**Kick-off memo: horizontal dynamic balancing machine**

Motor repair shops and small fan and pump makers send their rotors out for balancing and lose days each time. They want a machine of their own. It spins a rotor lying across two supports and shows the amount and angle of unbalance in two planes.

**Volume and price:** 100 a year. A mid-priced workshop machine: cost matters, but not more than accuracy.

**Rotors**
- 2 to 45 kg, up to 800 mm across.
- Journals 12 to 80 mm, 150 to 750 mm apart.
- Shaft ends must not be clamped or altered. The smooth body, 40 to 250 mm across, may be touched to spin the rotor.
- Rotors come in from above, on a crane.

**Performance**
- Any speed from 350 to 1,400 r/min on a typical 150 mm body.
- Residual unbalance of 1 g mm/kg or better.
- No recalibration for each new rotor.

**Use**
- One person resets it for another rotor. Moving any unit along or up takes no more than 200 N of push.
- A badly unbalanced rotor must neither jump out nor drift off its supports. Customers fence the area themselves.
- Stop brakes the rotor first, then removes drive torque. The measurement stays on the screen.
- Oily, dusty workshops with uneven concrete floors; one shift a day.
- Electronics, screen and keyboard are locked away from dust and strangers.

**Site**
- 400 V three-phase supply, fused at 13 A.
- Machine and electronics together take at most 2.5 m of wall length.
- At most 700 kg complete.

**Our shop:** we are a small machine builder, mainly metal cutting and sheet work, and we buy in castings. The volume does not pay for press tools or moulds. Our deburring tumbler takes pieces up to 300 mm long; longer edges cost hand labour.

## Design

## What the rotor does to the machine

I size for 50 kg, a tenth over the brief: 245 N on each support. On two rollers a thin journal wedges. With rollers of 78 mm standing 82 mm apart, a 12 mm journal loads each with 245 / (2 × 0.41) ≈ 300 N.

The signal is far smaller. At 1 g mm/kg and 1,400 r/min (147 rad/s), a 45 kg rotor gives 45 × 10⁻⁶ × 147² ≈ 1 N, and a 2 kg rotor 0.04 N, shared by two supports. So the force must reach the sensor through solid metal.

## Main choices

| Question | Chosen | Rejected, and why |
|---|---|---|
| Supports | Stiff, measuring force | Soft, measuring movement. They must resonate far below 350 r/min. At 2 Hz, 25 kg needs 25 × (2π × 2)² ≈ 4 N/mm, so 100 N of side pull moves a support 25 mm. They also need calibrating for each rotor. |
| Drive | Belt lowered over the body by an arm | A shaft joint on the rotor's end: the brief forbids clamping there, and motor and shaft alone (385 mm) exceed the 0.3 m of wall length left. An endless belt from below must be threaded over the shaft before each loading. |
| Moving the pedestals | Sprocket on a fixed chain | Pushing by hand. From the front, 250 mm off centre on guides 88 mm long, friction is 2 × 0.25 × 250 / 88 = 1.4 times the push: it jams. A long rack is extra gear cutting. |
| Bed | Iron casting | A weldment: many ribs to cut, fit and weld by hand, 100 times a year. |

## Stiff sideways, with a direct path for the force

Each pedestal is one casting: foot, two rigid posts, and a crossbar on two spring legs 12 mm thick and 42 wide. The rear leg presses a piezo disc against the solid post through an M10 preload screw. Between crossbar and disc, no bolted bracket carries the measured force; the box over the screw only covers it and holds the cable socket.

The legs alone give 2 × 170,000 × 42 × 12³ / 102³ ≈ 23 kN/mm. With 50 kg moving, that resonates near 110 Hz, against 23 Hz at 1,400 r/min. The disc adds stiffness.

## Fitting journals and spans

The roller carrier slides on two ears of the crossbar, from 10 mm below its reference setting to 36 above. A brass M16 × 2 screw lifts it and two lever nuts clamp it. Each roller runs on two 6002 bearings.

The sprocket's 15 teeth move a pedestal 190.5 mm a turn. The chain lies midway between the guide keys, so its pull does not skew the foot. Sliding 50 kg takes about 123 N, or 3.8 N m at the sprocket.

A hinged arch closes over each journal, with a laminate hold-down set just clear of it. Roller-tipped end stops limit drift.

## Bringing the belt to the rotor

A 20 mm upright plate carries motor, idler and arm. From its raised rest, clear of the crane, the arm swings down by up to 124°. Its rim is an arc about the pivot, so a knob clamps it at any angle from 111° to 124°. Tensioner and idler are set once for a type of rotor, so that the belt becomes taut there. Notches would allow only fixed tensions. An estimated 720 N of clamping on two dry linings holds 2 × 0.4 × 720 × 0.46 ≈ 265 N m; the belt should lift with about 170 N m at the motor's peak.

The motor is a bought 1.5 kW four-pole type with a 70 mm pulley. A 150 mm body at 1,400 r/min asks for 3,000 r/min, a little over 100 Hz from the inverter.

The motor hangs behind the bed, which saves wall length. Its body lies to the left of the plate, and so puts the unit's centre of mass beyond the foot's left edge. An outrigger in the bed's trough keeps it standing while unbolted. Cam followers guide this unit, since it is pushed by hand.

## Pieces and how they are made

| Pieces | Material | Process, and what it asks |
|---|---|---|
| Bed | Cast iron | Sand cast, milled, ways ground. 1° draft, 20 mm walls, 14 mm ribs, open below for the core. |
| Pedestals | Ductile iron | Sand cast, milled. Draft runs from the inner face; the foot is cored from below. |
| Drive plate, arm | S235 | Laser-cut plate; the plate's seats are milled. |
| Arches, hooks | S355 | Laser cut, then slit or reamed. |
| Carriers, guide keys, arch lugs | C45 | Milled from bar or plate. |
| Shafts, pins, pulleys, knobs | C45 | Turned; each pulley's tread and bore in one chucking. |
| Rollers | 100Cr6 | Turned, induction-hardened, bore and crown ground in one holding. |
| Jack screws | Brass C360 | Turned; runs in the iron thread. |
| Hold-downs | Phenolic laminate | Milled; does not score journals. |
| Cabinet shell and doors | DC01, 1.5 mm | Laser cut, folded, welded, powder-coated. No press tools. |

Edges that a hand meets are broken 0.3 mm. Long pieces do not fit the tumbler, so the portal mill chamfers the bed's long edges and the others are ground by hand.

Bought: chain, bearings, piezo discs, motor, belts, inverter with safe torque off, safety relay, computer, monitor, screen pane, locks, slides and castors.

## Order of assembly

1. Level and anchor the bed; fit T-nuts, anchors and chain, and draw the chain taut.
2. Build each pedestal on the bench with shaft, sprocket, keys, jack and sensor. Lower it onto the chain and bolt it.
3. Add carrier with rollers, arch and end stop.
4. Build the drive unit complete, lower it in and bolt it.
5. Fit the phase sensor's stand.
6. Weld and coat the cabinet, equip it, then wire, test earthing, set the stop delay and calibrate.

## Check against the brief

| Target | Verdict |
|---|---|
| 45 kg | Sized for 50 kg; to be tested. |
| 800 mm across | Met beside the belt drive: at the lowest setting a 12 mm journal's axis is 441 mm above the ways. Over the drive plate, 320 mm high, the rotor must stay under about 240 mm across at that setting. |
| Journals 12 to 80 mm | Met on the rollers, but the hold-down limits the height. An 80 mm journal fits under it only up to 6 mm above the reference setting; a 12 mm journal must be raised about 29 mm to come up to it. Full lift is for journals to 53 mm. |
| Supports 150 to 750 mm apart | Met: 105 to 853 mm with the sensor stand outside the left pedestal. |
| Bodies 40 to 250 mm | To be tested. The layout gives 30 to 300, but large bodies need a second belt, threaded over the shaft before loading; try this with one person. |
| 350 to 1,400 r/min | To be tested. Motor torque falls above 50 Hz, so run-up is slower there. |
| 1 g mm/kg; no recalibration | To be tested. Light rotors must run fast to give a signal. Two force sensors and the phase sensor supply what amount and angle in two planes need; the software has still to be specified. |
| 200 N of push | To be tested. The drive unit is worst: 65 kg × 9.81 × 0.25 ≈ 160 N. |
| Rotor stays in | Arches, hold-downs and end stops provide for it; to be tested. Only a lever's friction keeps a hold-down from sliding up: its grip must be worked out for the worst unbalance, or a positive stop added. |
| Stop | The inverter brakes, then a delayed relay removes torque; the computer stays on. Delay to be tested. Its 30 s limit is too short for a 45 kg disc 800 mm across (3.6 kg m²) driven on a 40 mm body: 10.1 N m at the motor gives 5.8 there, so 3.6 × 147 / 5.8 ≈ 91 s from 1,400 r/min. That needs a longer delay or a standstill monitor. Braking is not yet sure once oil reaches the arm's lock. |
| Supply | Met: 2 kW, about 5 A on the most heavily loaded phase, against 13 A. The supply must include a neutral. |
| 2.5 m of wall | Met with the cabinet shut: 2.2 m with pedestal and end stop fully out. |
| 700 kg | Estimated 615 kg; to be weighed. |
| Locked electronics | Locking met: every door and the drawer has a key. The screen's face would lie open in its window, so a clear 3 mm pane, 12 mm larger all round, is taped over it on the door. Foam seals and a filtered fan are to keep dust out; to be tested. |
| Crane loading, free shaft ends | Met: arches and belt arm open upward, and nothing clamps the shaft. A body over about 110 mm across pushes the slack belt aside as it comes down. |
| Uneven floors | Four levelling feet under the bed; to be tested. The cabinet's castors are rated 60 kg each, since on a bad floor two of them may carry 52 kg each; 40 kg castors would be overloaded by 12 kg. |
| Reset by one person; oily workshop | Reset to be tested. Oily workshop missed, because of the arm's lock: see below. For one shift a day, the wear life of belts and rollers has yet to be worked out. |
| Mid price | Not costed. |

Trade-offs I accept:
- Rotor and most of the belt run unguarded, so the customer's fence is essential.
- Stop leaves mains on the inverter; locking off needs the isolator.

One thing I do not accept: oil on the friction linings would let the arm slip, and the slack belt could then no longer brake the rotor. Before release, the arm needs a hold that does not rely on friction, at any belt tension. Its form has still to be worked out: it must catch the arm anywhere on the 106 mm of rim between 111° and 124°, bear 170 / 0.46 ≈ 370 N there, and let the arm and its belt keeper swing past. The model does not have it yet, and shows the friction lock.

design.py (build123d, millimetres) builds the pieces and their assembly, and ends with product, the parts list, where each made piece names the folder of its shop programs. Its other words: bodies: what moves as one, the first standing still; joins: how the copies of a body hold; joints: a tree, each at 0 in the pose drawn; stops: copies that meet at the end of a range; loops: pins that close a linkage; couples: gears, screws, belts and cables; followers: pushed along until they touch; springs: their two ends; order: each copy with the way it comes from, and how far; show: about six seconds of the product at work; carries: the load of its use; yearly: how many are made in a year; spec: the ratings, loads, sizes and flows of such a product; drives: what moves each axis; tools: tool points with their payload; harnesses: wires and cables with their ends, holds and runs, cut to length. Part 1 of 7:

FILE: design.py
"""Horizontal hard-bearing balancing machine for rotors to 50 kg, with overslung belt drive and measuring cabinet."""
import math
from functools import cache

from build123d import *


# ---- Standards
DRAFT = 1  # of the faces that stay as cast
EDGE_BREAK = 0.3  # the cut edges that a hand meets are drawn square, and broken by so much in the making
COARSE, FINE = {3: 0.5, 4: 0.7, 5: 0.8, 6: 1, 8: 1.25, 10: 1.5, 12: 1.75, 16: 2}, 1  # pitches
RELIEF = {1: 1.6, 1.25: 2, 1.5: 2.3, 1.75: 2.6, 2: 3}  # DIN 76: by so much a thread relief is under the diameter
BORE_CLIP_32, BORE_CLIP_28 = (33.7, 1.2, -3.2, -5.4, 6.6), (29.4, 1.2, -2.9, -4.8, 5.4)  # DIN 472: groove, thickness, back, lugs, gap
SHAFT_CLIP_16 = (15.2, 1, 2.2, 3.7, 3.3)  # DIN 471

# ---- Bed; origin on the floor under its middle
BED_L, BED_W, BED_H = 1200, 500, 270
BED_BAND, BED_INSET = 36, 5  # machined band under the ways; the cast wall stands back from it
FLANGE_W, FLANGE_H, FLANGE_ROOT = 600, 57, 85
SOLE_Y, NOTCH_H = 195, 46  # inner edge of the soles; the ends are open between them
SOLE_H = 3  # the levelling feet hold the soles off the floor
BED_WALL, BED_DECK, BED_RIB, BED_FILLET = 20, 22, 14, 8
RIB_X = (-290, 0, 290)
TROUGH_W, TROUGH_D = 330, 15
BED_CEILING = BED_H - TROUGH_D - BED_DECK
SLOT_Y, SLOT_THROAT, SLOT_ROOM, SLOT_LIP, SLOT_FLOOR = 210, 14, 24, 16, 25  # T-slot 14
LIFT_X, LIFT_Z, LIFT_D = 430, 120, 50
ANCHOR_X, ANCHOR_Y, ANCHOR_D, ANCHOR_SEAT_D, ANCHOR_SEAT_H = 440, 270, 20, 32, 62
LEVEL_D, LEVEL_PITCH, LEVEL_L, LEVEL_PAD_D, LEVEL_PAD_T, LEVEL_BORE = 24, 2, 40, 42, 8, 14  # levelling feet
LEVEL_SLOT, LEVEL_LUG_W = (8, 5), 7.7  # width and depth of a foot's slot; the key's lugs
LEVEL_KEY, LEVEL_KEY_HEAD, LEVEL_KEY_FLATS = (ANCHOR_D - 1, 55), (24, 15), 19  # diameter and length
LEVEL_RECESS_D, LEVEL_RECESS_H, LEVEL_HOLE_H = LEVEL_PAD_D + 3, LEVEL_PAD_T + SOLE_H, LEVEL_L + 8
BED_CLIP_STEP, BED_CLIP_Z, BED_EARTH = 128, 205, (-505, 120)  # on the rear wall
BED_CLIP_X = range(72, -BED_L // 2, -BED_CLIP_STEP)  # the first two stand at mid-travel of the right and of the left pedestal
BED_CLIPS = [*[(x, BED_CLIP_Z) for x in BED_CLIP_X], (BED_CLIP_X[-1], BED_EARTH[1])]  # the last one grips the earth wire
PLATE_AT, PLATE_SIZE, PLATE_HOLES = (25, 165), (130, 80), (118, 68)  # rating plate

# ---- Chain 08B-1 and traverse; from here on, heights are above the ways
PITCH, CHAIN_ROLLER, CHAIN_INNER, CHAIN_PLATE, CHAIN_PLATE_T, CHAIN_PIN = 12.7, 8.51, 7.75, 11.8, 1.6, 4.45
LINKS = 85
CHAIN_END = LINKS * PITCH / 2
TEETH, SPROCKET_OD, SPROCKET_T, SPROCKET_HUB_D, SPROCKET_HUB_END, SPROCKET_PIN_Y = 15, 66, 7.2, 32, 28, 19
PITCH_R = PITCH / 2 / math.sin(math.pi / TEETH)
SHAFT_U, SHAFT_H, SHAFT_D, SQUARE, SQUARE_L = 38, 22, 16, 12.7, 24
CHAIN_H = SHAFT_H - PITCH_R
BLOCK_X, BLOCK_L, BLOCK_W, BLOCK_H, BLOCK_SCREW_Y = 566, 20, 48, 25, 15  # chain anchors
CHAIN_EYE, CHAIN_EYE_D, CHAIN_EYE_TAP = (-5.5, 22), 10, 17
BUSH_D, BUSH_L = 22, 25
SHAFT_L = 334
CAP_D, CAP_T, CAP_HUB_D, CAP_L, CAP_CIRCLE, CAP_ANGLES = 60, 10, 32, 22, 46, (90, 210, 330)
KEY_L, KEY_W, KEY_H, KEY_SUNK, KEY_IN, KEY_SEAT = 20, 13, 10, 4, 11, 6
FLANK_Y = SLOT_Y - SLOT_THROAT / 2 + 0.05  # the inner flanks of the two slots guide each foot, so that the chain pulls midway between its guides
KEY_Y = FLANK_Y + KEY_W / 2
TEE_HEAD, TEE_HEAD_H, TEE_NECK, TEE_BAR = 22, 8, 13.7, (-20, 65)

# ---- Pedestals; u runs outward from the inner face
SIDES = (-1, 1)
PEDESTAL_X = {-1: -334, 1: 386}
FOOT_W, FOOT_Y, FOOT_H, RELIEF_Y, RELIEF_H = 90, 256, 87, 152, 8
KEY_PLACES = [(u, s * KEY_Y) for s in SIDES for u in (KEY_IN, FOOT_W - KEY_IN)]
BOLT_U, BOLT_HOLE, BOLT_SEAT_D, BOLT_SEAT_H = 61, 13.5, 26, 84
WEB_T, WEB_Y, STEP_H = 42, 184, 160
LEG_OUT, LEG_IN, POST_OUT, POST_IN, POST_H, WINDOW_H = 172, 160, 145, 92, 244, 137
BAR_Y, BAR_LOW, BAR_TOP = 181, 262, 333
EAR_T, EAR_IN, EAR_OUT, EAR_TOP, EAR_ROOT = 16, 98, 158, 468, 8
POCKET_Y, POCKET_U, POCKET_H, POCKET_R = 30, 78, 62, 11  # room of the sprocket
FOOT_WALL, FOOT_CORE_H, FOOT_CORES = 16, 62, ((-192, -60), (-20, 94), (106, 192))
CLAMP_Y, CLAMP_H, LIFT_RANGE, EAR_SLOT_W = 128, 404, (-10, 36), 8.5
EAR_SLOT = (CLAMP_H - 38, CLAMP_H + LIFT_RANGE[1] + 2.6)
CARRIER_T, CARRIER_Y, CARRIER_TOP, WING_LOW, PAD_TOP, PAD_T = 16, 170, 447, 380, 368, 10
CARRIER_LOW, CARRIER_FACE = BAR_TOP - LIFT_RANGE[0], EAR_T + CARRIER_T
REBATE, REBATE_LAND = 3, 436  # room of the raised carrier round the arch and its lugs; top of the scale block's seat
REBATE_IN, REBATE_OUT, REBATE_LOW = EAR_IN - REBATE, EAR_OUT + REBATE, EAR_TOP - LIFT_RANGE[1] - REBATE
SCALE_BLOCK, SCALE_H, SCALE_SCREWS = (EAR_T, 10, 64), 412, 40  # on the carrier's front end
SCALE, SCALE_TICKS = (14, 62, 1), ((2, 26, 4), (10, 6, 8))  # step, count and length of the ticks
SCALE_Y = CARRIER_Y - SCALE_BLOCK[1] / 2
POINTER_H, POINTER_W, POINTER_T, POINTER_SCREWS = 421, 8, 2, (-144, -153)
NUMBER_PLATE = (26, 54)
JACK_U, JACK_D, JACK_PITCH, JACK_TOP, JACK_L, JACK_STUB = 21, 16, 2, 380, 177, 22
JACK_KNOB_D, JACK_RIM, JACK_HUB_D, JACK_PIN_H, JACK_NUT_L = 54, 13, 26, 17.5, 32
JACK_PIN, SPROCKET_PIN = (4, 24), (5, 28)  # ISO 8752
ROLLER_D, ROLLER_W, ROLLER_Y, ROLLER_H, ROLLER_GAP, CROWN = 78, 20, 41, 433, 2, 0.2  # for journals of 10 to 90
JOURNAL_NOTCH, JOURNAL_NOTCH_R = 20, 8
COVER_D, COVER_T, COVER_CIRCLE, COVER_SCREWS, ROLLER_HEAD_D = 72, 1.5, 50, 4, 20
B6002, B6001, B625 = (15, 32, 9, 20.4), (12, 28, 8, 17.1), (5, 16, 5, 8.5)  # sealed; bore, outside, width, inner ring
ROLLER_STACK = [ROLLER_GAP + ROLLER_W / 2 + s * (BORE_CLIP_32[1] / 2 + B6002[2]) for s in SIDES]  # outer faces of a roller's bearings
ROLLER_PILOT, SLEEVE_PLAY = 4, 0.25
ARCH_LOW, ARCH_SHOULDER, ARCH_UNDER, ARCH_TOP, ARCH_FLAT, ARCH_IN = 479, 534, 566, 602, 78, 102
LUG_H, TONGUE_T, CATCH_T, REAR_FORK_W, FRONT_FORK_W = 8, 8, 6, 8.1, 8.5
HINGE, HINGE_HEAD, ARCH_OPEN = (143, 494), (14, 4), 100
HOOK, HOOK_SWING, HOOK_WALL = (-146, 511), 16, -133
HOOK_BACK, HOOK_SPRING_H, HOOK_SPRING_L = HOOK[0] + 7, 526, 20
HOOK_SPRING_D, HOOK_SPRING_WIRE, HOOK_SPRING_COILS, HOOK_SPRING_FREE = 6, 0.8, 12, 26  # 15 N as fitted, 9 N at the tab
HINGE_SCREWS, CATCH_SCREWS = (107, 121), (-151, -106)
HOLD_W, HOLD_T, HOLD_LOW, HOLD_TOP, HOLD_STUD, HOLD_DOWEL, HOLD_TRAVEL = 42, 10, 487, 610, 591, 576, 60
SWIVEL_W, SWIVEL_OFF, SWIVEL_END, SWIVEL_APART, SWIVEL_PLAY = 25, 18, 38, 30, 0.25  # swivel clamps of end stops and stand, on bright bar
CUP_D, CUP_L, EYE_D, EYE_DRAW = 30, 30, 20, 1
STOP_Y, STOP_H, STOP_D, STOP_BAR_L, STOP_BAR_THREAD, STOP_CLAMP_U = -SWIVEL_APART, 380, 12, 120, 14, 122
STOP_ROD_L, STOP_ROD_UP, STOP_SLOPE, STOP_COLLAR = 190, 105, {-1: 80, 1: 47}, (8, 2)
BOX_Y, BOX_W, BOX_D, BOX_LOW, BOX_TOP, BOX_FLOOR, BOX_WALL = 179, 40, 60, 178, 328, 27, 5  # sensor box
SENSOR_H, SENSOR_D, SENSOR_T, SENSOR_SPIGOT, WASHER_T = 231, 22, 8, (5, 3), 3  # between the rear post and the head of its spring leg
SENSOR_BACK, SENSOR_SEAT = POST_OUT + SENSOR_T, SENSOR_SPIGOT[0] + 0.2
BOX_SCREW_H, LID_SCREW_H, LEAD_H, LEAD_D = (280, 308), (183, 323), 201, 9
BOX_WINDOW_H, BOX_WINDOW_W = (LEAD_H + 4, SENSOR_H), 26  # for the sensor's lead, and a socket on the preload nut
BOX_SOCKET_Y, BOX_SOCKET_L = 39, (-14, 17)
RATCHET_L, RATCHET_TILT = 240, 20
HEX_KEY_AF, HEX_KEY_L, HEX_KEY_H, HEX_KEY_TURN = 10, 160, 36, 16

# ---- Belt drive; u runs to the right from the plate's left face, points are (y, height)
DRIVE_X, DRIVE_T, DRIVE_TOP, DRIVE_EDGE = 161, 20, 320, 2
DRIVE_FOOT_W, DRIVE_FOOT_T, DRIVE_BOLT_U = 86, 24, 56
DRIVE_SCREW_Y = (-150, -60, 60, 150)
TRACK_D, TRACK_W, TRACK_STUD, TRACK_THREAD, TRACK_IN = 13, 9, (5, 13), 7.5, 9  # cam followers CF5 guide the foot, so that it does not jam wherever it is pushed
TRACK_PLACES = [(u, s * (FLANK_Y + TRACK_D / 2)) for s in SIDES for u in (TRACK_IN, DRIVE_FOOT_W - TRACK_IN)]
OUTRIGGER_Y, OUTRIGGER_W, OUTRIGGER_REACH, OUTRIGGER_TOE, OUTRIGGER_RELIEF, OUTRIGGER_SCREWS = 150, 25, 170, 50, 1, (32, 72)
POST_Y, POST_TOP = (205, 275), 562
TAIL_FRONT, TAIL_ROOT, TAIL_Y, TAIL_LOW, TAIL_TOP = BED_W / 2 + 8, 7, 475, -30, 186  # part of the plate that carries the motor
VEE_LOW, VEE_END, VEE_W = (16, 140), (176, 260), 10.2  # two slots in a V
MOTOR = (366, 78)
MOTOR_FLANGE, MOTOR_FLANGE_T, MOTOR_SPIGOT, MOTOR_CIRCLE, MOTOR_SHAFT, MOTOR_SHAFT_L = 200, 11, 130, 165, 24, 50  # IEC 90 B5
MOTOR_SEAT, MOTOR_BOLTS = MOTOR_SPIGOT + 0.04, range(45, 360, 90)
MOTOR_D, MOTOR_L, COWL_L, MOTOR_BOX, MOTOR_BOX_Z, MOTOR_BOX_RIM, MOTOR_LID_H = 174, 335, 145, 98, -105, 126, 8
MOTOR_LUG, COWL_SCREW, COWL_SCREW_IN = (16, 26), (8, 3), 10  # lugs of the end shield and heads of the cowl's screws: diameter, length
MOTOR_BOX_WALL, MOTOR_GLAND_H, MOTOR_BOARD_Z, MOTOR_LID_HOLES = 4, 106, -86, (84, 84)
MOTOR_EARTH, MOTOR_SHEATH_Z = (-30, 101, -96), -142  # earth terminal, and where the cable's sheath ends in the box
PULLEY_D, PULLEY_FLANGE_D, PULLEY_L, PULLEY_SCREW = 70, 80, 68, 26
HOOD_T, HOOD_U, HOOD_REACH, HOOD_FOOT, HOOD_SCREW = 2, 72, 90, 38, 25
HOOD_WALL = PULLEY_FLANGE_D / 2 + 1.2  # nearer to the pulley's flanges than the belt is thick
MOTOR_KEY, KEY_IN_SHAFT, KEY_IN_HUB = (8, 7, 40), 4, 3.3  # DIN 6885 A
PIVOT, ARM_T, ARM_RIM, ARM_SWING = (235, 484), 8, 466, 124
LINING_T, LINING_FLOOR, LINING_ROOM = 3, DRIVE_T - 1, 0.5  # dry friction washers at pivot and lock, in milled seats, hold the arm 2 off the plate
ARM_U = LINING_FLOOR + LINING_T
ARM_FACE = ARM_U + ARM_T
PIVOT_D, PIVOT_SHIM, PIVOT_SPRING = 20, (20.1, 28, 1), (20.4, 40, 1.5, 1.8)  # disc spring: bore, outside, thickness, height as fitted, from 2.65 free
PIVOT_LINING_D, PIVOT_FLOOR, PIVOT_NECK, PIVOT_THREAD, PIVOT_HEAD = 56, 10, 21, 24, (46, 3.5)
PIVOT_HEAD_U = ARM_FACE + PIVOT_SHIM[2] + PIVOT_SPRING[3]
ARM_TAUT = 113  # on a rotor 150 across and 493 above the ways, which the throat clears by 32; the lock has its full grip from 111 on
# With tensioner, idler and jacks, the arm's belt drives rotors from 30 across to 240 on journals of 10, to 200 on 50 and to 165 on 90
ARM_RIM_ANGLES, ARM_BACK = (95, 82, 69), [(505, 845), (562, 745), (565, 715), (555, 686), (450, 558), (310, 468)]  # outline, from the tip
ARM_HUB, ARM_THROAT, ARM_TIP = [(270, 455), (185, 455), (156, 490), (156, 545), (175, 566)], [(290, 556), (408, 612), (444, 735), (384, 850), (255, 892)], (195, 896)
LOCK, LOCK_GAP, JAW_D, JAW_T = (-200, 297), 0.5, 42, 4
LOCK_COLLAR, LOCK_NECK, LOCK_HEAD = (30, 3), (20, 29.5), (44, 13)  # the knob: diameter, length
LOCK_STUD, LOCK_JOURNAL, THRUST_WASHER = (12, 32), (16, 6), (16.2, 30, 1.5)
LOCK_PIN_R, LOCK_PIN_STUD, LOCK_PIN_BODY, LOCK_PIN_TIP, LOCK_PIN_FLATS = 19, (6, 10), (10, 13), (6, 10), 8  # under the knob
LOCK_PIN, JAW_U = (LOCK[0], LOCK[1] - LOCK_PIN_R), ARM_FACE + LOCK_GAP + LINING_T
LEAD_IN = (2.5, 1.5)  # width and depth of the bevels that lead the arm in between the lock's linings
ARM_PIN_D, ARM_BALL, BALL_STEM_L, TENSION_END = 12, (462, 832), 14, (540, 728)
ARM_PIN = (POST_Y[0] - ARM_PIN_D / 2, PIVOT[1] + (PIVOT[0] - POST_Y[0] + ARM_PIN_D / 2) * math.tan(math.radians(ARM_SWING / 2)))
GUIDE_D, GUIDE_W, GUIDE_U, DISC_D = 38, 30, 36, 62
GUIDES = {"idler": (152, 242), "heel": (300, 515), "elbow": (458, 732), "tip": (212, 910)}
GUIDE_CLIPS = [GUIDE_W / 2 + s * (GUIDE_W / 2 - B6001[2] - BORE_CLIP_28[1] / 2) for s in SIDES]
AXLES = {"Guide axle": (GUIDE_U - ARM_FACE, ARM_T, FINE), "Idler axle": (GUIDE_U - DRIVE_T, DRIVE_T + 13, COARSE[10]),
         "Tension axle": (GUIDE_U - ARM_FACE - 1, ARM_T + 14, COARSE[10])}  # collar, thread, pitch
AXLE_SHIM, AXLE_FLANGE_D, AXLE_FLATS = (12.3, 17, 1), 28, 24
AXLE_SEAT = GUIDE_W + AXLE_SHIM[2] + 0.1  # the guard is screwed to its end, and leaves the bearings 0.1 of float
KEEPER_T, KEEPER_W, KEEPER_TAB, KEEPER_TURN = 2, 34, 24, -8
GUARD_TAB, GUARD_TURN = 24, {"heel": -50, "elbow": 20}
BELT_W, BELT_T = 25, 1.5
BELT_U = GUIDE_U + (GUIDE_W - BELT_W) / 2
LOOP_BELT_L, LOOP_BELT_W, LOOP_BELT_R, LOOP_BELT_Y = 1740, 470, 120, 375  # as it lies on the cabinet's floor

# ---- Phase sensor's stand
STAND_X, STAND_D, STAND_H, STAND_BASE_D, STAND_BASE_H, STAND_CLAMP_H = -482, 16, 605, 46, 22, 478
STAND_THREAD = (-22, 2)
STAND_FLATS, STAND_FLATS_L = 14, 8  # for a spanner
BOOM_L, BOOM_UP, BOOM_SLOPE, BOOM_FLAT, BOOM_FLAT_L, PHASE_HOLES = 230, 160, 68, 3, 40, 25.4
BOOM_AIM = -42  # turned so on the post, the sensor sees the shaft's end outside the left pedestal
PHASE_BODY, PHASE_OUTLET = (20, 31, 10.8), (8, 26.5, 5.4)

# ---- Cabinet; origin on the floor under the middle of its front, y runs to the back
CABINET_AT, CABINET_TURN = (-1013, -546, 0), 15
CAB_W, CAB_D, CAB_LOW, CAB_TOP = 570, 800, 70, 1615
SHEET, BEND_R = 1.5, 1.5
INNER_X = CAB_W / 2 - SHEET
SHELL_Y, FRONT_LIP, REAR_LIP, PAN_LIP = 47, 42, 30, 25
FACE_W, DOOR_D, TRIM_FLAT, TRIM_KNEE, TRIM_END = 430, 22, 243, 25, 41.5
FRONTS = {"Lower": (CAB_LOW, 921), "Drawer": (926, 1051), "Upper": (1054, CAB_TOP)}
SEAL_W, SEAL_T, SEAL_GAP, DOOR_RETURN = 8, 5, 3.5, 12  # foam tape on the shell, squeezed by 30%
DOOR_BACK, SEAL_X = SHELL_Y - SEAL_GAP, CAB_W / 2 - FRONT_LIP + SEAL_W
SEAL_SPANS = {"Lower": (3, -3), "Drawer": (-5, 1), "Upper": (3, -3)}  # from each front's lower and upper edge
SCREEN_W, SCREEN_H, SCREEN_Z = 390, 246, 1382
PANE_RIM, PANE_T, PANE_TAPE = 12, 3, 1  # clear pane over the screen's window, on a frame of tape
CONTROL_Z, CONTROL_STEP, LEGEND_Z, LEGEND = 1110, 66, 1146, (28, 19)
BUTTONS, BUTTON_STROKE = (-1, 1, 2), 4  # drive on, start, stop
DEVICE_HOLE, DEVICE_NOTCH = 22.4, (3.2, 24.1)  # IEC 60947-5-1: 22 hole, with the notch that keeps a device from turning
UPPER_LOCK, DRAWER_LOCK, LOWER_LOCK = (-230, sum(FRONTS["Upper"]) / 2), (0, 1029), (-190, 497)
LOCK_D, LOCK_FLATS, LOCK_GRIP = 16, 13.5, SHELL_Y + SHEET + 0.1
LOCK_L, REAR_LOCK_L, CAM_L, CAM_WINDOW = 30, 16, 28, (30, 30)
LATCH_BODY, LATCH_D, LATCH_PIVOT, LATCH_SCREW, LATCH_CAM_L = (26, 108), 20, 44, 62, 66
PULL_Z, PULL, LATCH = 962, (84, 38), (34, 138)
DOOR_AXIS, DOOR_OPEN, LUG_T = (276, 36), 90, 5
GUSSET = (27, 60)
HINGE_Z = {"Lower": (160, 850), "Upper": (1130, 1560)}
SHELF_Z, SHELF_END = (620, 930, 1066), 450
CASTOR_X, CASTOR_Y, CASTOR_D, CASTOR_OFF, CASTOR_TURN = 238, (76, 765), 50, 22, 210
CASTOR_BAR, PEDAL_REACH = (2 * INNER_X, 40, 10), 59
TRAY_W, TRAY_L, TRAY_LOW, TRAY_H = 412, 405, 936, 60
SLIDE_L, SLIDE_H, SLIDE_T, SLIDE_Z, SLIDE_HOLES = 350, 35, 12.7, 968, (35, 315)
SLIDE_Y, DRAWER_TRAVEL = 54, 260
REAR_LOW, REAR_TOP, PANEL_Y, PANEL_W, PANEL_Z = 220, 1605, 520, 480, (275, 1140)  # rear door and mounting plate
REAR_W, REAR_D, REAR_LOCK, REAR_HINGE_Z, REAR_OPEN = 524, 20, (-238, 910), (425, 1400), 110
SILL_Z, SILL_Y, REAR_AXIS = REAR_LOW + 15, CAB_D - 14, (-REAR_W / 2 - 7, CAB_D + 7)
REAR_IN = CAB_D + REAR_D - SHEET
BRACKET, RIB_L = (40, 15, 8), FACE_W - 2 * (SHEET + BEND_R)
RIB_Y, BRACKET_Y = SHEET + BRACKET[1] / 2, REAR_IN - BRACKET[1] / 2
SWITCH, SWITCH_X, SWITCH_HOLES, SWITCH_AHEAD = (36, 15, 13), 195, 24, 3  # the rear door's interlock; its halves stand 4 apart
STAY_W, STAY_T, STAY_SLOT, STAY_PIN_D, STAY_THREAD = 14, 2, (50, 218), 8, BRACKET[2]
FRONT_STAY = ((130, RIB_Y), (172.8, 65))  # pin in the door, pin in the shell
STAYS = {"rear": ((-170, BRACKET_Y), (-120, SILL_Y), SILL_Z), "lower": (*FRONT_STAY, SHELF_Z[0]), "upper": (*FRONT_STAY, SHELF_Z[2])}
CLINCH_HOLE = 5.4  # for self-clinching nuts M4
FAN_Z, FAN_CUT = (380, 1440), 124
ENTRY_Z, GLAND_X, COAX_X, PHASE_X = 155, (140, 75), (-190, -145), -100
BOND_X, BOND_CLIP_Z = 215, 108  # stud and clip of the bed's earth wire
MONITOR_HOLES, MONITOR_BAR = (340, 292), (370, 16, 8)
UNIT_AT, UNIT_HOLES, STANDOFF_H = (0, 280), (250, 140), 12
BOARD, BOARD_T, BOARD_CORNER = (160, 100), 1.6, 2
BOARD_HOLES = [(k * (BOARD[0] / 2 - 5), s * (BOARD[1] / 2 - 5)) for s in SIDES for k in (-1, 0, 1)]
BOARD_PLUGS = {"J1": 62, "J2": -58, "J3": -22, "J4": 44, "J5": 20}  # along its rear edge: 24 V, left and right sensor, phase, USB

# ---- Mounting plate, seen from behind
PANEL_T, PANEL_BAR_T, RAIL_Z, RAIL_H, DUCT_Z, GEAR_X, GEAR_L, END_HOLE = 2.5, 5, (960, 345), 7.5, (435, 835, 1090), -5, 360, 15
DUCT_W, DUCT_H, DUCT_WALL, DUCT_PITCH = 40, 60, 1.5, 20
RISER_X = [GEAR_X + s * (GEAR_L / 2 + DUCT_W / 2 + 2) for s in SIDES]  # for power, for signals
RISER_Z, RISER_L = (DUCT_Z[0] + DUCT_Z[-1]) / 2, DUCT_Z[-1] - DUCT_Z[0] + DUCT_W
GEAR = {"Drive breaker": (-135, (53.4, 85, 68, 45, 44, 3)), "Control breaker": (-95, (17.8, 85, 68, 45, 44, 1)), "Contactor": (-28, (45, 58, 73, 35, 51, 5)),
        "Power supply": (45, (40, 125, 113, 110, 100, 6)), "Fuse terminal": (85, (8.2, 72, 50, 44, 31.5, 1)),
        "Safety relay": (125, (45, 99, 114, 80, 90, 7))}  # place; width, height, depth, nose, shoulder, poles
TERMINAL, TERMINAL_X, TERMINAL_PITCH, CLAMP_DEPTH, END_STOP = (5.2, 47.7, 42, 22, 31.5, 1), -150, 5.3, 20, (9.5, 44, 34, 22, 26, 0)
TERMINALS = ("L1", "L2", "L3", "N", "PE", *("L", "N", "PE") * 3)  # mains, computer, monitor, fan
BRIDGES = {"L": 4, "N": -4}
EARTH_BAR, EARTH_BAR_X, EARTH_WAYS = (72, 44, 25, 9, 8, 0), 14, 8
SCREEN_CLAMP, SCREEN_CLAMP_X, SCREEN_CLAMP_H = (14, 44, 12, 20, 8, 0), 100, 70
INVERTER, INVERTER_AT, INVERTER_HOLES = (105, 118, 156), (80, 640), (93, 131)
RESISTOR, RESISTOR_AT, LINE_FILTER, LINE_FILTER_AT, FLANGE_HOLES = (60, 135, 30), (-135, 640), (45, 135, 70), (-35, 640), 155
PANEL_SCREWS = [(s * (PANEL_W / 2 - 15), z) for z in PANEL_Z for s in SIDES]
GEAR_SCREWS = [*[([(GEAR_X + s * (GEAR_L / 2 - END_HOLE), z) for z in heights for s in SIDES], grip) for heights, grip in ((RAIL_Z, 1), (DUCT_Z, 2))],
               ([(x, RISER_Z + s * (RISER_L / 2 - END_HOLE)) for x in RISER_X for s in SIDES], 2),
               ([(INVERTER_AT[0] + s * INVERTER_HOLES[0] / 2, INVERTER_AT[1] + t * INVERTER_HOLES[1] / 2) for s in SIDES for t in SIDES], 3),
               ([(x, z + s * FLANGE_HOLES / 2) for x, z in (RESISTOR_AT, LINE_FILTER_AT) for s in SIDES], 2)]  # places, grip

# ---- Cables and what holds them
COAX_D, PHASE_CABLE_D, MAINS_CABLE_D, MOTOR_CABLE_D, CORD_D = 2.8, 4.8, 10.6, 8.5, 5.7
CLIP_BORES, CLIP_T, CLIP_W, CLIP_REACH, FOOT_CLIP_H = {"Small clip": COAX_D, "Middle clip": 5.6, "Large clip": 9.2, "Bond clip": 4.2}, 1.2, 10, 10, 55
LOOM_CLIP_BORE, LOOM_CLIP_REACH = 12.7, 14
MOUNT_W, MOUNT_H, TIE_STEP, TIE_LOW, STUD_FLANGE, RING_T, SOCKET_L = 25, 4.5, 145, 340, 1, 1, (-9, 18)
M12_INSERT, M12_CIRCLE, M12_DEPTH = 8, 5, 10
COMPUTER, KEYBOARD, KEYBOARD_Y, MONITOR_D, MONITOR_BAY = (226, 220, 80), (360, 135), 135, 42, (-120, -20, 26)


# ================================================================ Features used throughout
X, Y, Z = Vector(1, 0, 0), Vector(0, 1, 0), Vector(0, 0, 1)
UP = (Align.CENTER, Align.CENTER, Align.MIN)
CUT = Mode.SUBTRACT


def polar(radius, angle, centre=(0, 0)):
    return centre[0] + radius * math.cos(math.radians(angle)), centre[1] + radius * math.sin(math.radians(angle))


def outline(corners):
    """Sketch through corners (a, b) or (a, b, radius)."""
    with BuildSketch(mode=Mode.PRIVATE) as sketch:
        points = [c[:2] for c in corners]
        area = sum(p[0] * q[1] - q[0] * p[1] for p, q in zip(points, points[1:] + points[:1]))
        Polygon(*(points if area > 0 else points[::-1]), align=None)
        for a, b, radius in (c for c in corners if len(c) > 2):
            fillet(sketch.vertices().sort_by_distance((a, b, 0))[0], radius)
    return sketch.sketch


def both(half):
    """Corners of a symmetric outline from its right half."""
    return [*half, *[(-c[0], *c[1:]) for c in half[::-1] if c[0]]]


def folded(line, t=SHEET, radius=BEND_R):
    """Section of sheet that lies to the left of a line, with its bends."""
    points = [Vector(*p) for p in line]
    ways = [(b - a).normalized() for a, b in zip(points, points[1:])]
    near, far = [], []
    for p, a, b in zip(points, [ways[0], *ways], [*ways, ways[-1]]):
        q, turn = p + Z.cross(a + b) * (t / (1 + a.dot(b))), a.cross(b).Z
        radii = [(radius + t,), (radius,)][::1 if turn > 0 else -1] if abs(turn) > 0.01 else [(), ()]
        near.append((p.X, p.Y, *radii[0]))
        far.append((q.X, q.Y, *radii[1]))
    return near + far[::-1]


def prism(section, axis, start, end, mode=Mode.ADD, draft=0):
    """Extrudes corners or a sketch along x (y, z), y (x, z) or z (x, y)."""
    plane = {"x": Plane.YZ.offset(start), "y": Plane.XZ.offset(-end), "z": Plane.XY.offset(start)}[axis]
    extrude(plane * (outline(section) if isinstance(section, list) else section), end - start, dir=plane.z_dir, taper=draft, mode=mode)


def lean(height):
    """What the draft takes over that height."""
    return height * math.tan(math.radians(DRAFT))


def oblong(a, b, width):
    """Sketch of a slot between two centres."""
    with BuildSketch(mode=Mode.PRIVATE) as sketch:
        with Locations(((a[0] + b[0]) / 2, (a[1] + b[1]) / 2)):
            SlotCenterToCenter(math.dist(a, b), width, rotation=math.degrees(math.atan2(b[1] - a[1], b[0] - a[0])))
    return sketch.sketch


def window(centre, size, *radius):
    return [(centre[0] + i * size[0] / 2, centre[1] + j * size[1] / 2, *radius) for i, j in ((-1, -1), (1, -1), (1, 1), (-1, 1))]


def hexagon(flats):
    return [polar(flats / math.sqrt(3), 60 * k) for k in range(6)]


def block(x, y, z, mode=Mode.ADD):
    with Locations((sum(x) / 2, sum(y) / 2, sum(z) / 2)):
        Box(abs(x[1] - x[0]), abs(y[1] - y[0]), abs(z[1] - z[0]), mode=mode)


def bosses(places, along, d, length, mode=Mode.ADD):
    with Locations(*[Plane(p, z_dir=along).location for p in places]):
        Cylinder(d / 2, length, align=UP, mode=mode)


def holes(places, along, d, depth):
    bosses(places, along, d, depth, CUT)


def turned(corners, mode=Mode.ADD):
    """Revolves corners (radius, z) about z."""
    revolve(Plane.XZ * outline(corners), Axis.Z, mode=mode)


def stepped(steps, start=0, edge=0.5):
    """A shaft of (diameter, length) steps along z, with chamfered ends; a third size chamfers a step wherever it stands proud."""
    corners, z = [(0, start)], start
    radii = [0, *[step[0] / 2 for step in steps], 0]
    for (d, length, *own), before, after in zip(steps, radii, radii[2:]):
        a, b = (min(own[0] if own else edge * (other == 0), max(d / 2 - other, 0)) for other in (before, after))
        corners += [(d / 2 - a, z), (d / 2, z + a), (d / 2, z + length - b), (d / 2 - b, z + length)]
        z += length
    turned(list(dict.fromkeys((round(r, 6), round(h, 6)) for r, h in [*corners, (0, z)])))


def stud(d, length, pitch=None):
    """Steps of a thread and of its relief at the shoulder."""
    pitch = pitch or COARSE[d]
    return [(d, length - 2 * pitch), (d - RELIEF[pitch], 2 * pitch)]


def bored(d, start, end, edge=0.5):
    """A bore along z with a lead-in at both mouths."""
    turned([(0, start), (d / 2 + edge, start), (d / 2, start + edge), (d / 2, end - edge), (d / 2 + edge, end), (0, end)], CUT)


def clip_groove(clip, middle):
    """Groove of a bore circlip."""
    holes([(0, 0, middle - clip[1] / 2 - 0.05)], Z, clip[0], clip[1] + 0.1)


def flats(across, start, end, d=0):
    """Two flats for a spanner, or narrow ones on a round of that diameter."""
    reach = max(across, d)
    for s in SIDES:
        block((s * across / 2, s * reach), (-reach, reach), (start, end), CUT)


# ================================================================ Standard parts
CAP_SCREW = {3: (5.5, 2.5), 4: (7, 3), 5: (8.5, 4), 6: (10, 5), 8: (13, 6), 10: (16, 8), 12: (18, 10)}  # head, socket
HEXAGON = {4: (7, 2.8, 3.2), 6: (10, 4, 5.2), 8: (13, 5.3, 6.8), 10: (16, 6.4, 8.4), 12: (18, 7.5, 10.8)}  # flats, head, nut
WASHER = {8: (8.4, 16, 1.6), 10: (10.5, 20, 2), 12: (13, 24, 2.5)}


@cache
def make_ring(bore, outside, length):
    with BuildPart() as ring:
        Cylinder(outside / 2, length, align=UP)
        Cylinder(bore / 2, length, align=UP, mode=CUT)
    return ring.part


@cache
def make_pin(d, length, start=0):
    with BuildPart() as pin:
        stepped([(d, length)], start, 0.4)
    return pin.part


@cache
def make_knurled_pin(d, length):
    """The knurl on its first quarter stands proud of the hole."""
    with BuildPart() as pin:
        stepped([(d + 0.06, length / 4 - 0.2), (d - 0.01, 0.75 * length + 0.2)], edge=0.4)
    return pin.part


@cache
def make_headed_pin(d, length, head):
    """Knurled under its round head."""
    rim, height = head[0] / 2, head[1]
    shank = make_knurled_pin(d, length)
    with BuildPart() as pin:
        add(shank)
        turned([(0, 0), (rim, 0), (rim, -0.2 * height), (0.55 * rim, -height, 0.8 * rim), (0, -height)])
    return pin.part


@cache
def make_spring_pin(d, length):
    """Slotted, as it sits in its hole, about z = 0."""
    with BuildPart() as pin:
        stepped([(d, length)], -length / 2, d / 10)
        Hole(0.3 * d)
        block((-0.3, 0.3), (-d, 0), (-length, length), CUT)
    return pin.part


@cache
def make_cap_screw(d, length):
    head, socket = CAP_SCREW[d]
    with BuildPart() as screw:
        stepped([(d, length), (head, d)], -length, d / 12)
        prism(hexagon(socket + 0.1), "z", 0.45 * d, d, CUT)
    return screw.part


@cache
def make_button_screw(d, length):
    with BuildPart() as screw:
        turned([(0, -length), (d / 2, -length), (d / 2, 0), (0.95 * d, 0), (0.95 * d, 0.1 * d), (0.7 * d, 0.55 * d, 0.45 * d), (0, 0.55 * d)])
        prism(hexagon(0.63 * d), "z", 0.15 * d, d, CUT)
    return screw.part


@cache
def make_thumb_screw():
    """DIN 464 M6 x 12; the head is knurled."""
    with BuildPart() as screw:
        stepped([(6, 12), (12, 10), (24, 5, 0.6)], -12, 0.6)
    return screw.part


def make_earth_screw():
    """M4 with a captive toothed washer, which locks it on a ring lug"""
    with BuildPart() as screw:
        stepped([(4, 8), (8, 1, 0), (7, 3)], -8)
        prism(hexagon(3), "z", 2, 4, CUT)
    return screw.part


@cache
def make_hex_bolt(d, length):
    with BuildPart() as bolt:
        stepped([(d, length + 1)], -length)
        prism(hexagon(HEXAGON[d][0]), "z", 0, HEXAGON[d][1])
    return bolt.part


@cache
def make_carriage_bolt(d, length):
    with BuildPart() as bolt:
        turned([(0, -length), (d / 2, -length), (d / 2, 0), (1.25 * d, 0), (1.25 * d, 0.1 * d), (0.6 * d, 0.55 * d, 1.2 * d), (0, 0.55 * d)])
        prism(window((0, 0), (d, d)), "z", -5, 0)
    return bolt.part


@cache
def make_set_screw(d, length):
    with BuildPart() as screw:
        stepped([(d, length)], -length)
        prism(hexagon(d / 2), "z", -d / 2, 0, CUT)
    return screw.part


@cache
def make_nut(d, flats=None, height=None):
    with BuildPart() as nut:
        prism(hexagon(flats or HEXAGON[d][0]), "z", 0, height or HEXAGON[d][2])
        Hole(d / 2)
    return nut.part


@cache
def make_clinch_nut():
    with BuildPart() as nut:
        stepped([(CLINCH_HOLE, 0.9), (7.9, 2)], -0.9, 0)
        Hole(2)
    return nut.part


@cache
def make_flange_nut():
    """DIN 6923 M6; the teeth under its flange lock it on a ring lug."""
    with BuildPart() as nut:
        turned([(0, 0), (7.1, 0), (7.1, 1.1), (4.9, 2), (0, 2)])
        prism(hexagon(HEXAGON[6][0]), "z", 0, 6)
        Hole(3)
    return nut.part


@cache
def make_circlip(clip):
    """Sprung into its groove, about z = 0; it thins toward the lugs."""
    groove, thick, back, lug, gap = clip
    with BuildPart() as ring:
        with BuildSketch():
            rims = [(groove / 2, 0), (groove / 2 + 0.8 * back, 0.2 * back)]
            for (radius, shift), mode in zip(sorted(rims, reverse=True), (Mode.ADD, CUT)):
                with Locations((0, shift)):
                    Circle(radius, mode=mode)
            Rectangle(gap + 0.6 * abs(lug), groove, align=(Align.CENTER, Align.MAX), mode=CUT)
            eye = (groove + lug) / 2
            with Locations(*[polar(eye, s * math.degrees(math.asin((gap + abs(lug)) / 2 / eye)) - 90) for s in SIDES]):
                Circle(0.48 * abs(lug))
                Circle(0.22 * abs(lug), mode=CUT)
        extrude(amount=thick / 2, both=True)
    return ring.part


def make_inner_ring(size):
    return make_ring(size[0], size[3], size[2])


def make_outer_ring(size):
    return make_ring(size[3] + 0.1, size[1], size[2])


@cache
def make_lever_nut():
    """Clamping nut M8 with a slanted handle."""
    with BuildPart() as lever:
        stepped([(16, 6), (13.5, 17)], edge=1)
        way = Vector(*polar(1, 25)).rotate(Axis.X, 90)
        bosses([(0, 0, 15)], way, 7, 55)
        holes([(0, 0, 0)], Z, 8, 19)
    return lever.part


@cache
def make_gland(d, cable):
    """Cable gland; its thread points to -z."""
    with BuildPart() as gland:
        stepped([(d, 9), (d + 2, d)], -8, 1)
        prism(hexagon(d + 4), "z", 0, 5)
        Hole(cable / 2)
    return gland.part


# ================================================================ Bed and chain
WALL_Y = BED_W / 2 - BED_INSET
BED_FLANK = [(FLANGE_W / 2 - lean(SOLE_H), SOLE_H), (FLANGE_W / 2 - lean(FLANGE_H), FLANGE_H, 6), (WALL_Y, FLANGE_ROOT, 12),
             (WALL_Y, BED_H - BED_BAND - BED_INSET, 6), (BED_W / 2, BED_H - BED_BAND)]
ANCHORS = window((0, 0), (2 * ANCHOR_X, 2 * ANCHOR_Y))
BED_NOTCH = [(SOLE_Y - 8, NOTCH_H, 8), (SOLE_Y, SOLE_H)]
T_SLOTS = [[(s * SLOT_Y + y, BED_H + z) for y, z in both([(SLOT_THROAT / 2, 0), (SLOT_THROAT / 2, -SLOT_LIP), (SLOT_ROOM / 2, -SLOT_LIP), (SLOT_ROOM / 2, -SLOT_FLOOR)])]
           for s in SIDES]  # T-slot 14


def bed_bay(start, end):
    """The cored room between two cross ribs, open underneath"""
    inside, lip = WALL_Y - BED_WALL, SOLE_Y - 16
    with BuildPart(mode=Mode.PRIVATE) as bay:
        prism(both([(lip, 0), (lip, NOTCH_H + 8, 6), (inside, NOTCH_H + 20, 20), (inside, BED_CEILING, 10)]), "x", start - BED_RIB, end + BED_RIB)
        taper = lean(BED_CEILING) / 2
        prism([(start - taper, 0), (end + taper, 0), (end + taper - lean(BED_H), BED_H), (start - taper + lean(BED_H), BED_H)], "y", -BED_W, BED_W, Mode.INTERSECT)
        ribs = bay.faces().sort_by(Axis.X)
        fillet([edge for edge in ribs[0].edges() + ribs[-1].edges() if edge.center().Z > 1], BED_FILLET)
    return bay.part


def bed_bays():
    end = BED_L / 2 - BED_WALL + BED_RIB / 2
    walls = [-end, *RIB_X, end]
    return [bed_bay(a + BED_RIB / 2, b - BED_RIB / 2) for a, b in zip(walls, walls[1:])]


def bed_length(length):
    """Side view of what has that length at the ways, with draft on its ends."""
    return both([(length / 2 + lean(2 * BED_H), -BED_H), (length / 2 - lean(BED_H), 2 * BED_H)])


def make_bed():
    half, bays = BED_L / 2 + BED_WALL, bed_bays()
    with BuildPart() as bed:
        prism(both([*BED_NOTCH, *BED_FLANK, (BED_W / 2, BED_H), (TROUGH_W / 2, BED_H), (TROUGH_W / 2, BED_H - TROUGH_D)]), "x", -half, half)
        prism(bed_length(BED_L), "y", -FLANGE_W, FLANGE_W, Mode.INTERSECT)
        add(bays, mode=CUT)
        for slot in T_SLOTS:
            prism(slot, "x", -half, half, CUT)
        holes([(s * LIFT_X, -BED_W / 2, LIFT_Z) for s in SIDES], Y, LIFT_D, BED_W)  # for lifting bars
        holes(ANCHORS, Z, ANCHOR_D, FLANGE_ROOT)
        holes([(*p, ANCHOR_SEAT_H) for p in ANCHORS], Z, ANCHOR_SEAT_D, FLANGE_ROOT)  # level seats for the washers, DIN 7349, of M12 floor anchors
        holes(ANCHORS, Z, LEVEL_D, LEVEL_HOLE_H)
        holes(ANCHORS, Z, LEVEL_RECESS_D, LEVEL_RECESS_H)
        holes([(*p, BED_H - TROUGH_D) for p in window((0, 0), (2 * BLOCK_X + BLOCK_L, 2 * BLOCK_SCREW_Y))], -Z, 6, 15)
        holes([(x, -WALL_Y, z) for x, z in window(PLATE_AT, PLATE_HOLES)], Y, 3, 9)
        holes([(x, WALL_Y, z - CLIP_REACH) for x, z in BED_CLIPS], -Y, 4, 11)
        holes([(BED_EARTH[0], WALL_Y, BED_EARTH[1])], -Y, 6, 13)
    return bed.part

@cache
def make_levelling_foot():
    """Hollow jack screw round the floor anchor, slotted for the levelling key"""
    width, depth = LEVEL_SLOT
    with BuildPart() as foot:
        stepped([(LEVEL_PAD_D, LEVEL_PAD_T), *stud(LEVEL_D, LEVEL_L - LEVEL_PAD_T, LEVEL_PITCH)[::-1]], edge=1.5)
        Hole(LEVEL_BORE / 2)
        block((-LEVEL_D, LEVEL_D), (-width / 2, width / 2), (LEVEL_L - depth, LEVEL_L), CUT)
    return foot.part


def make_levelling_key():
    """With the anchor's nut off, this tube slips over the stud and down the bed's hole; a spanner on its head turns the foot by the two lugs"""
    with BuildPart() as key:
        stepped([LEVEL_KEY, LEVEL_KEY_HEAD])
        Hole(LEVEL_BORE / 2)
        flats(LEVEL_LUG_W, 0, LEVEL_SLOT[1], LEVEL_KEY[0])
        flats(LEVEL_KEY_FLATS, LEVEL_KEY[1], LEVEL_KEY[1] + LEVEL_KEY_HEAD[1])
    return key.part


def make_rating_plate():
    with BuildPart() as plate:
        prism(window((0, 0), PLATE_SIZE, 4), "z", 0, 1)
        holes(window((0, 0), PLATE_HOLES), Z, 3.4, 1)
    return plate.part


def make_chain():
    """Roller chain 08B-1, laid straight, with an outer link at each end."""
    with BuildPart() as chain:
        for count, inner, height in ((LINKS // 2, CHAIN_INNER / 2, CHAIN_PLATE), (LINKS // 2 + 1, CHAIN_INNER / 2 + CHAIN_PLATE_T + 0.2, CHAIN_PLATE - 1)):
            with BuildSketch(Plane.XZ.offset(inner), Plane.XZ.offset(-inner - CHAIN_PLATE_T)):
                with GridLocations(2 * PITCH, 1, count, 1):
                    Rectangle(PITCH, 0.7 * height)
                    with GridLocations(PITCH, 1, 2, 1):
                        Circle(height / 2)
            extrude(amount=CHAIN_PLATE_T)
        for count, d, half in ((LINKS - 1, CHAIN_ROLLER, CHAIN_INNER / 2), (LINKS + 1, CHAIN_PIN, 8.5)):
            with BuildSketch(Plane.XZ):
                with GridLocations(PITCH, 1, count, 1):
                    Circle(d / 2)
            extrude(amount=half, both=True)
    return chain.part


@cache
def make_chain_anchor():
    """Stands on the trough's floor; it also ends the pedestal's travel."""
    with BuildPart() as anchor:
        Box(BLOCK_L, BLOCK_W, BLOCK_H, align=UP)
        holes([(-BLOCK_L / 2, 0, TROUGH_D + CHAIN_H)], X, 6.4, BLOCK_L)
        with Locations(*[(0, s * BLOCK_SCREW_Y, BLOCK_H) for s in SIDES]):
            CounterBoreHole(3.3, 5.5, 7)
    return anchor.part


@cache
def make_chain_eye():
    """Takes the chain's last pin; a screw through the anchor draws it taut."""
    with BuildPart() as eye:
        stepped([(CHAIN_EYE_D, CHAIN_EYE[1] - CHAIN_EYE[0])], CHAIN_EYE[0])
        holes([(0, -CHAIN_EYE_D / 2, 0)], Y, 4.5, CHAIN_EYE_D)
        holes([(0, 0, CHAIN_EYE[1])], -Z, 6, CHAIN_EYE_TAP)
    return eye.part


@cache
def make_tee_nut(span=(-TEE_HEAD / 2, TEE_HEAD / 2), top=TEE_HEAD_H - SLOT_LIP):
    """DIN 508, for T-slot 14; z = 0 is the way."""
    with BuildPart() as nut:
        prism(both([(TEE_NECK / 2, top), (TEE_NECK / 2, -SLOT_LIP), (TEE_HEAD / 2, -SLOT_LIP), (TEE_HEAD / 2, -SLOT_LIP - TEE_HEAD_H)]), "x", *span)
        holes([(0, 0, 0)], -Z, 12, SLOT_FLOOR)
    return nut.part


def make_tee_bar():
    """Under the foot its neck is low, and passes below the guide key"""
    plain = make_tee_nut(TEE_BAR, -1)
    with BuildPart() as bar:
        add(plain)
        block((TEE_BAR[0], FOOT_W - BOLT_U), (-TEE_HEAD, TEE_HEAD), (TEE_HEAD_H - SLOT_LIP, 0), CUT)
    return bar.part


@cache
def make_guide_key():
    """Runs on the inner flank of a T-slot's throat, and clears the outer one"""
    with BuildPart() as key:
        Box(KEY_L, KEY_W - 0.04, KEY_H, align=UP)
        chamfer(key.edges().filter_by(Axis.Z), 1)
        holes([(0, 0, 0)], Z, 5.5, KEY_H)
        holes([(0, 0, 0)], Z, 10, KEY_SEAT)
    return key.part


# ================================================================ Pedestals
WINDOW = both([(POST_IN, WINDOW_H, 7), (POST_IN, POST_H), (POST_OUT, POST_H), (POST_OUT, STEP_H, 7), (LEG_IN, STEP_H, 7), (LEG_IN, BAR_LOW, 7)])
POCKET = window((0, 0), (2 * POCKET_U, 2 * POCKET_Y), POCKET_R)
WAIST = [(LEG_OUT + 24, STEP_H - 14), (LEG_OUT, STEP_H + 6, 8), (LEG_OUT, BAR_LOW - 6, 8), (LEG_OUT + 24, BAR_LOW + 14)]  # outside of a spring leg


def pedestal_casting(stock=0):
    """Foot and web with their draft from the inner face; stock lies on the faces that are milled."""
    reach = WEB_T + stock
    prism([(-stock, -stock - lean(FOOT_W)), (FOOT_W, -stock), (FOOT_W, FOOT_H - lean(FOOT_W), 3), (-stock, FOOT_H + lean(stock))], "y", -FOOT_Y - 2 * stock, FOOT_Y + 2 * stock)
    prism(both([(WEB_Y + 8, FOOT_H / 2), (WEB_Y + 8, FOOT_H - 0.3), (WEB_Y, FOOT_H - 0.3, 4), (WEB_Y, STEP_H),
                (BAR_Y, BAR_LOW - 6), (BAR_Y, BAR_TOP + stock + lean(reach))]), "x", -stock, WEB_T, draft=DRAFT)
    toe = FOOT_H - lean(WEB_T)
    prism([(WEB_T - 1, toe - 1), (WEB_T + 8, toe - 1), (WEB_T + 8, toe - lean(8)), (WEB_T, toe, 6), (WEB_T, toe + 8), (WEB_T - 1, toe + 8)], "y", 1 - WEB_Y, WEB_Y - 1)


def foot_cores():
    """The foot is hollow from below; one of its two cross walls bears the traverse shaft"""
    with BuildPart(mode=Mode.PRIVATE) as cores:
        for start, end in FOOT_CORES:
            prism(window((FOOT_W / 2, (start + end) / 2), (FOOT_W - 2 * FOOT_WALL, end - start), 10), "z", -RELIEF_H, FOOT_CORE_H, draft=DRAFT)
        fillet(cores.edges().group_by(Axis.Z)[-1], 6)
    return cores.part


@cache
def make_right_pedestal():
    """Foot, rigid posts, two spring legs, crossbar and ears in one casting."""
    cores = foot_cores()
    with BuildPart() as body:
        pedestal_casting()
        add(cores, mode=CUT)
        prism(both([(RELIEF_Y, RELIEF_H), (RELIEF_Y, 0), (FOOT_Y, 0), (FOOT_Y, -RELIEF_H)]), "x", 0, FOOT_W, CUT)  # soles
        block((0, WEB_T), (-WEB_Y, WEB_Y), (BAR_TOP, EAR_TOP), CUT)
        prism(WINDOW, "x", 0, WEB_T, CUT)
        for s in SIDES:
            prism([(s * y, *rest) for y, *rest in WAIST], "x", 0, WEB_T, CUT)
            half, middle = (EAR_OUT - EAR_IN) / 2, s * (EAR_OUT + EAR_IN) / 2
            ear = both([(half + 10, BAR_TOP - 1), (half + 10, BAR_TOP), (half, BAR_TOP, EAR_ROOT), (half, EAR_TOP)])
            prism([(middle + y, *rest) for y, *rest in ear], "x", 0, EAR_T)
            prism(oblong(*[(s * CLAMP_Y, h) for h in EAR_SLOT], EAR_SLOT_W), "x", 0, EAR_T, CUT)
        prism(POCKET, "z", 0, POCKET_H, CUT)
        # traverse shaft: a bush at the front and one next to the sprocket
        holes([(SHAFT_U, -FOOT_Y, SHAFT_H)], Y, BUSH_D, FOOT_Y - POCKET_Y)
        holes([(u, -FOOT_Y, h) for u, h in (polar(CAP_CIRCLE / 2, a, (SHAFT_U, SHAFT_H)) for a in CAP_ANGLES)], Y, 5, 14)
        holes([(BOLT_U, s * SLOT_Y, 0) for s in SIDES], Z, BOLT_HOLE, FOOT_H)
        holes([(BOLT_U, s * SLOT_Y, BOLT_SEAT_H) for s in SIDES], Z, BOLT_SEAT_D, FOOT_H - BOLT_SEAT_H)
        for s in SIDES:  # key seats
            block((0, FOOT_W), (s * FLANK_Y, s * (FLANK_Y + KEY_W)), (0, KEY_SUNK), CUT)
        holes([(*p, KEY_SUNK) for p in KEY_PLACES], Z, 5, 13)
        holes([(WEB_T / 2 + CLIP_REACH, FOOT_Y, FOOT_CLIP_H)], -Y, 4, 11)
        holes([(JACK_U, 0, BAR_LOW)], Z, JACK_D, JACK_NUT_L)
        holes([(JACK_U, 0, BAR_LOW + JACK_NUT_L)], Z, JACK_D + 1, BAR_TOP - BAR_LOW)
        holes([(EAR_T / 2, y, EAR_TOP) for y in HINGE_SCREWS + CATCH_SCREWS], -Z, 5, 13)
        holes([(0, y, POINTER_H) for y in POINTER_SCREWS], X, 3, 9)
        # the force sensor lies on the solid rear post, and a screw in the leg preloads it
        holes([(WEB_T / 2, POST_OUT, SENSOR_H)], -Y, SENSOR_SEAT, SENSOR_SPIGOT[1] + 1)
        for d, h in ((10, SENSOR_H), (LEAD_D, LEAD_H)):
            holes([(WEB_T / 2, LEG_IN, h)], Y, d, LEG_OUT - LEG_IN)
        block((0, WEB_T), (BOX_Y, WEB_Y), (POST_H, BAR_TOP), CUT)
        holes([(WEB_T / 2, BOX_Y, h) for h in BOX_SCREW_H], -Y, 6, 17)
    return body.part


def make_left_pedestal():
    right = make_right_pedestal()
    with BuildPart() as body:
        mirror(right, Plane.YZ)
    return body.part


@cache
def make_traverse_shaft():
    """z = 0 is the foot's front face, with the circlip before it; the square takes the ratchet."""
    tip, groove = -CAP_L - 2 - SQUARE_L, SHAFT_CLIP_16[1] + 0.1
    with BuildPart() as shaft:
        stepped([(SHAFT_D - 0.05, -tip - groove), (SHAFT_CLIP_16[0], groove), (SHAFT_D - 0.05, SHAFT_L + tip)], tip, 1)
        with BuildSketch(Plane.XY.offset(tip)):
            Circle(SHAFT_D)
            Rectangle(SQUARE, SQUARE, mode=CUT)
        extrude(amount=SQUARE_L, mode=CUT)
        holes([(-SHAFT_D, 0, FOOT_Y + SPROCKET_PIN_Y)], X, SPROCKET_PIN[0], 2 * SHAFT_D)
    return shaft.part


@cache
def make_traverse_bush():
    """Sintered bronze, oiled for life"""
    with BuildPart() as bush:
        stepped([(BUSH_D + 0.04, BUSH_L)], edge=0.4)
        bored(SHAFT_D, 0, BUSH_L, 0.4)
    return bush.part


@cache
def make_shaft_cap():
    """Shuts the shaft's circlip in against the front bush."""
    with BuildPart() as cap:
        stepped([(CAP_D, CAP_T, 1), (CAP_HUB_D, CAP_L - CAP_T, 1)])
        Hole(SHAFT_D / 2 + 0.25)
        holes([(0, 0, 0)], Z, 25, SHAFT_CLIP_16[1] + 0.2)
        with Locations(*[(*polar(CAP_CIRCLE / 2, a), CAP_T) for a in CAP_ANGLES]):
            CounterBoreHole(2.75, 5, 5)
    return cap.part


@cache
def make_sprocket():
    """15 teeth for 08B-1; a gap points along x"""
    rim, side, seat = SPROCKET_OD / 2, SPROCKET_T / 2, CHAIN_ROLLER / 2 + 0.1
    with BuildPart() as sprocket:
        turned([(SHAFT_D / 2, -side), (rim - 6, -side), (rim, 1.5 - side), (rim, side - 1.5), (rim - 6, side), (SPROCKET_HUB_D / 2, side, 1),
                (SPROCKET_HUB_D / 2, SPROCKET_HUB_END), (SHAFT_D / 2, SPROCKET_HUB_END)])
        apex = (PITCH_R - seat / math.sin(math.radians(28)), 0)
        gap = outline([(*apex, seat), polar(16, -28, apex), polar(16, 28, apex)])
        with BuildSketch():
            with PolarLocations(0, TEETH):
                add(gap)
        extrude(amount=side, both=True, mode=CUT)
        holes([(-rim, 0, SPROCKET_PIN_Y)], X, SPROCKET_PIN[0], 2 * rim)
    return sprocket.part
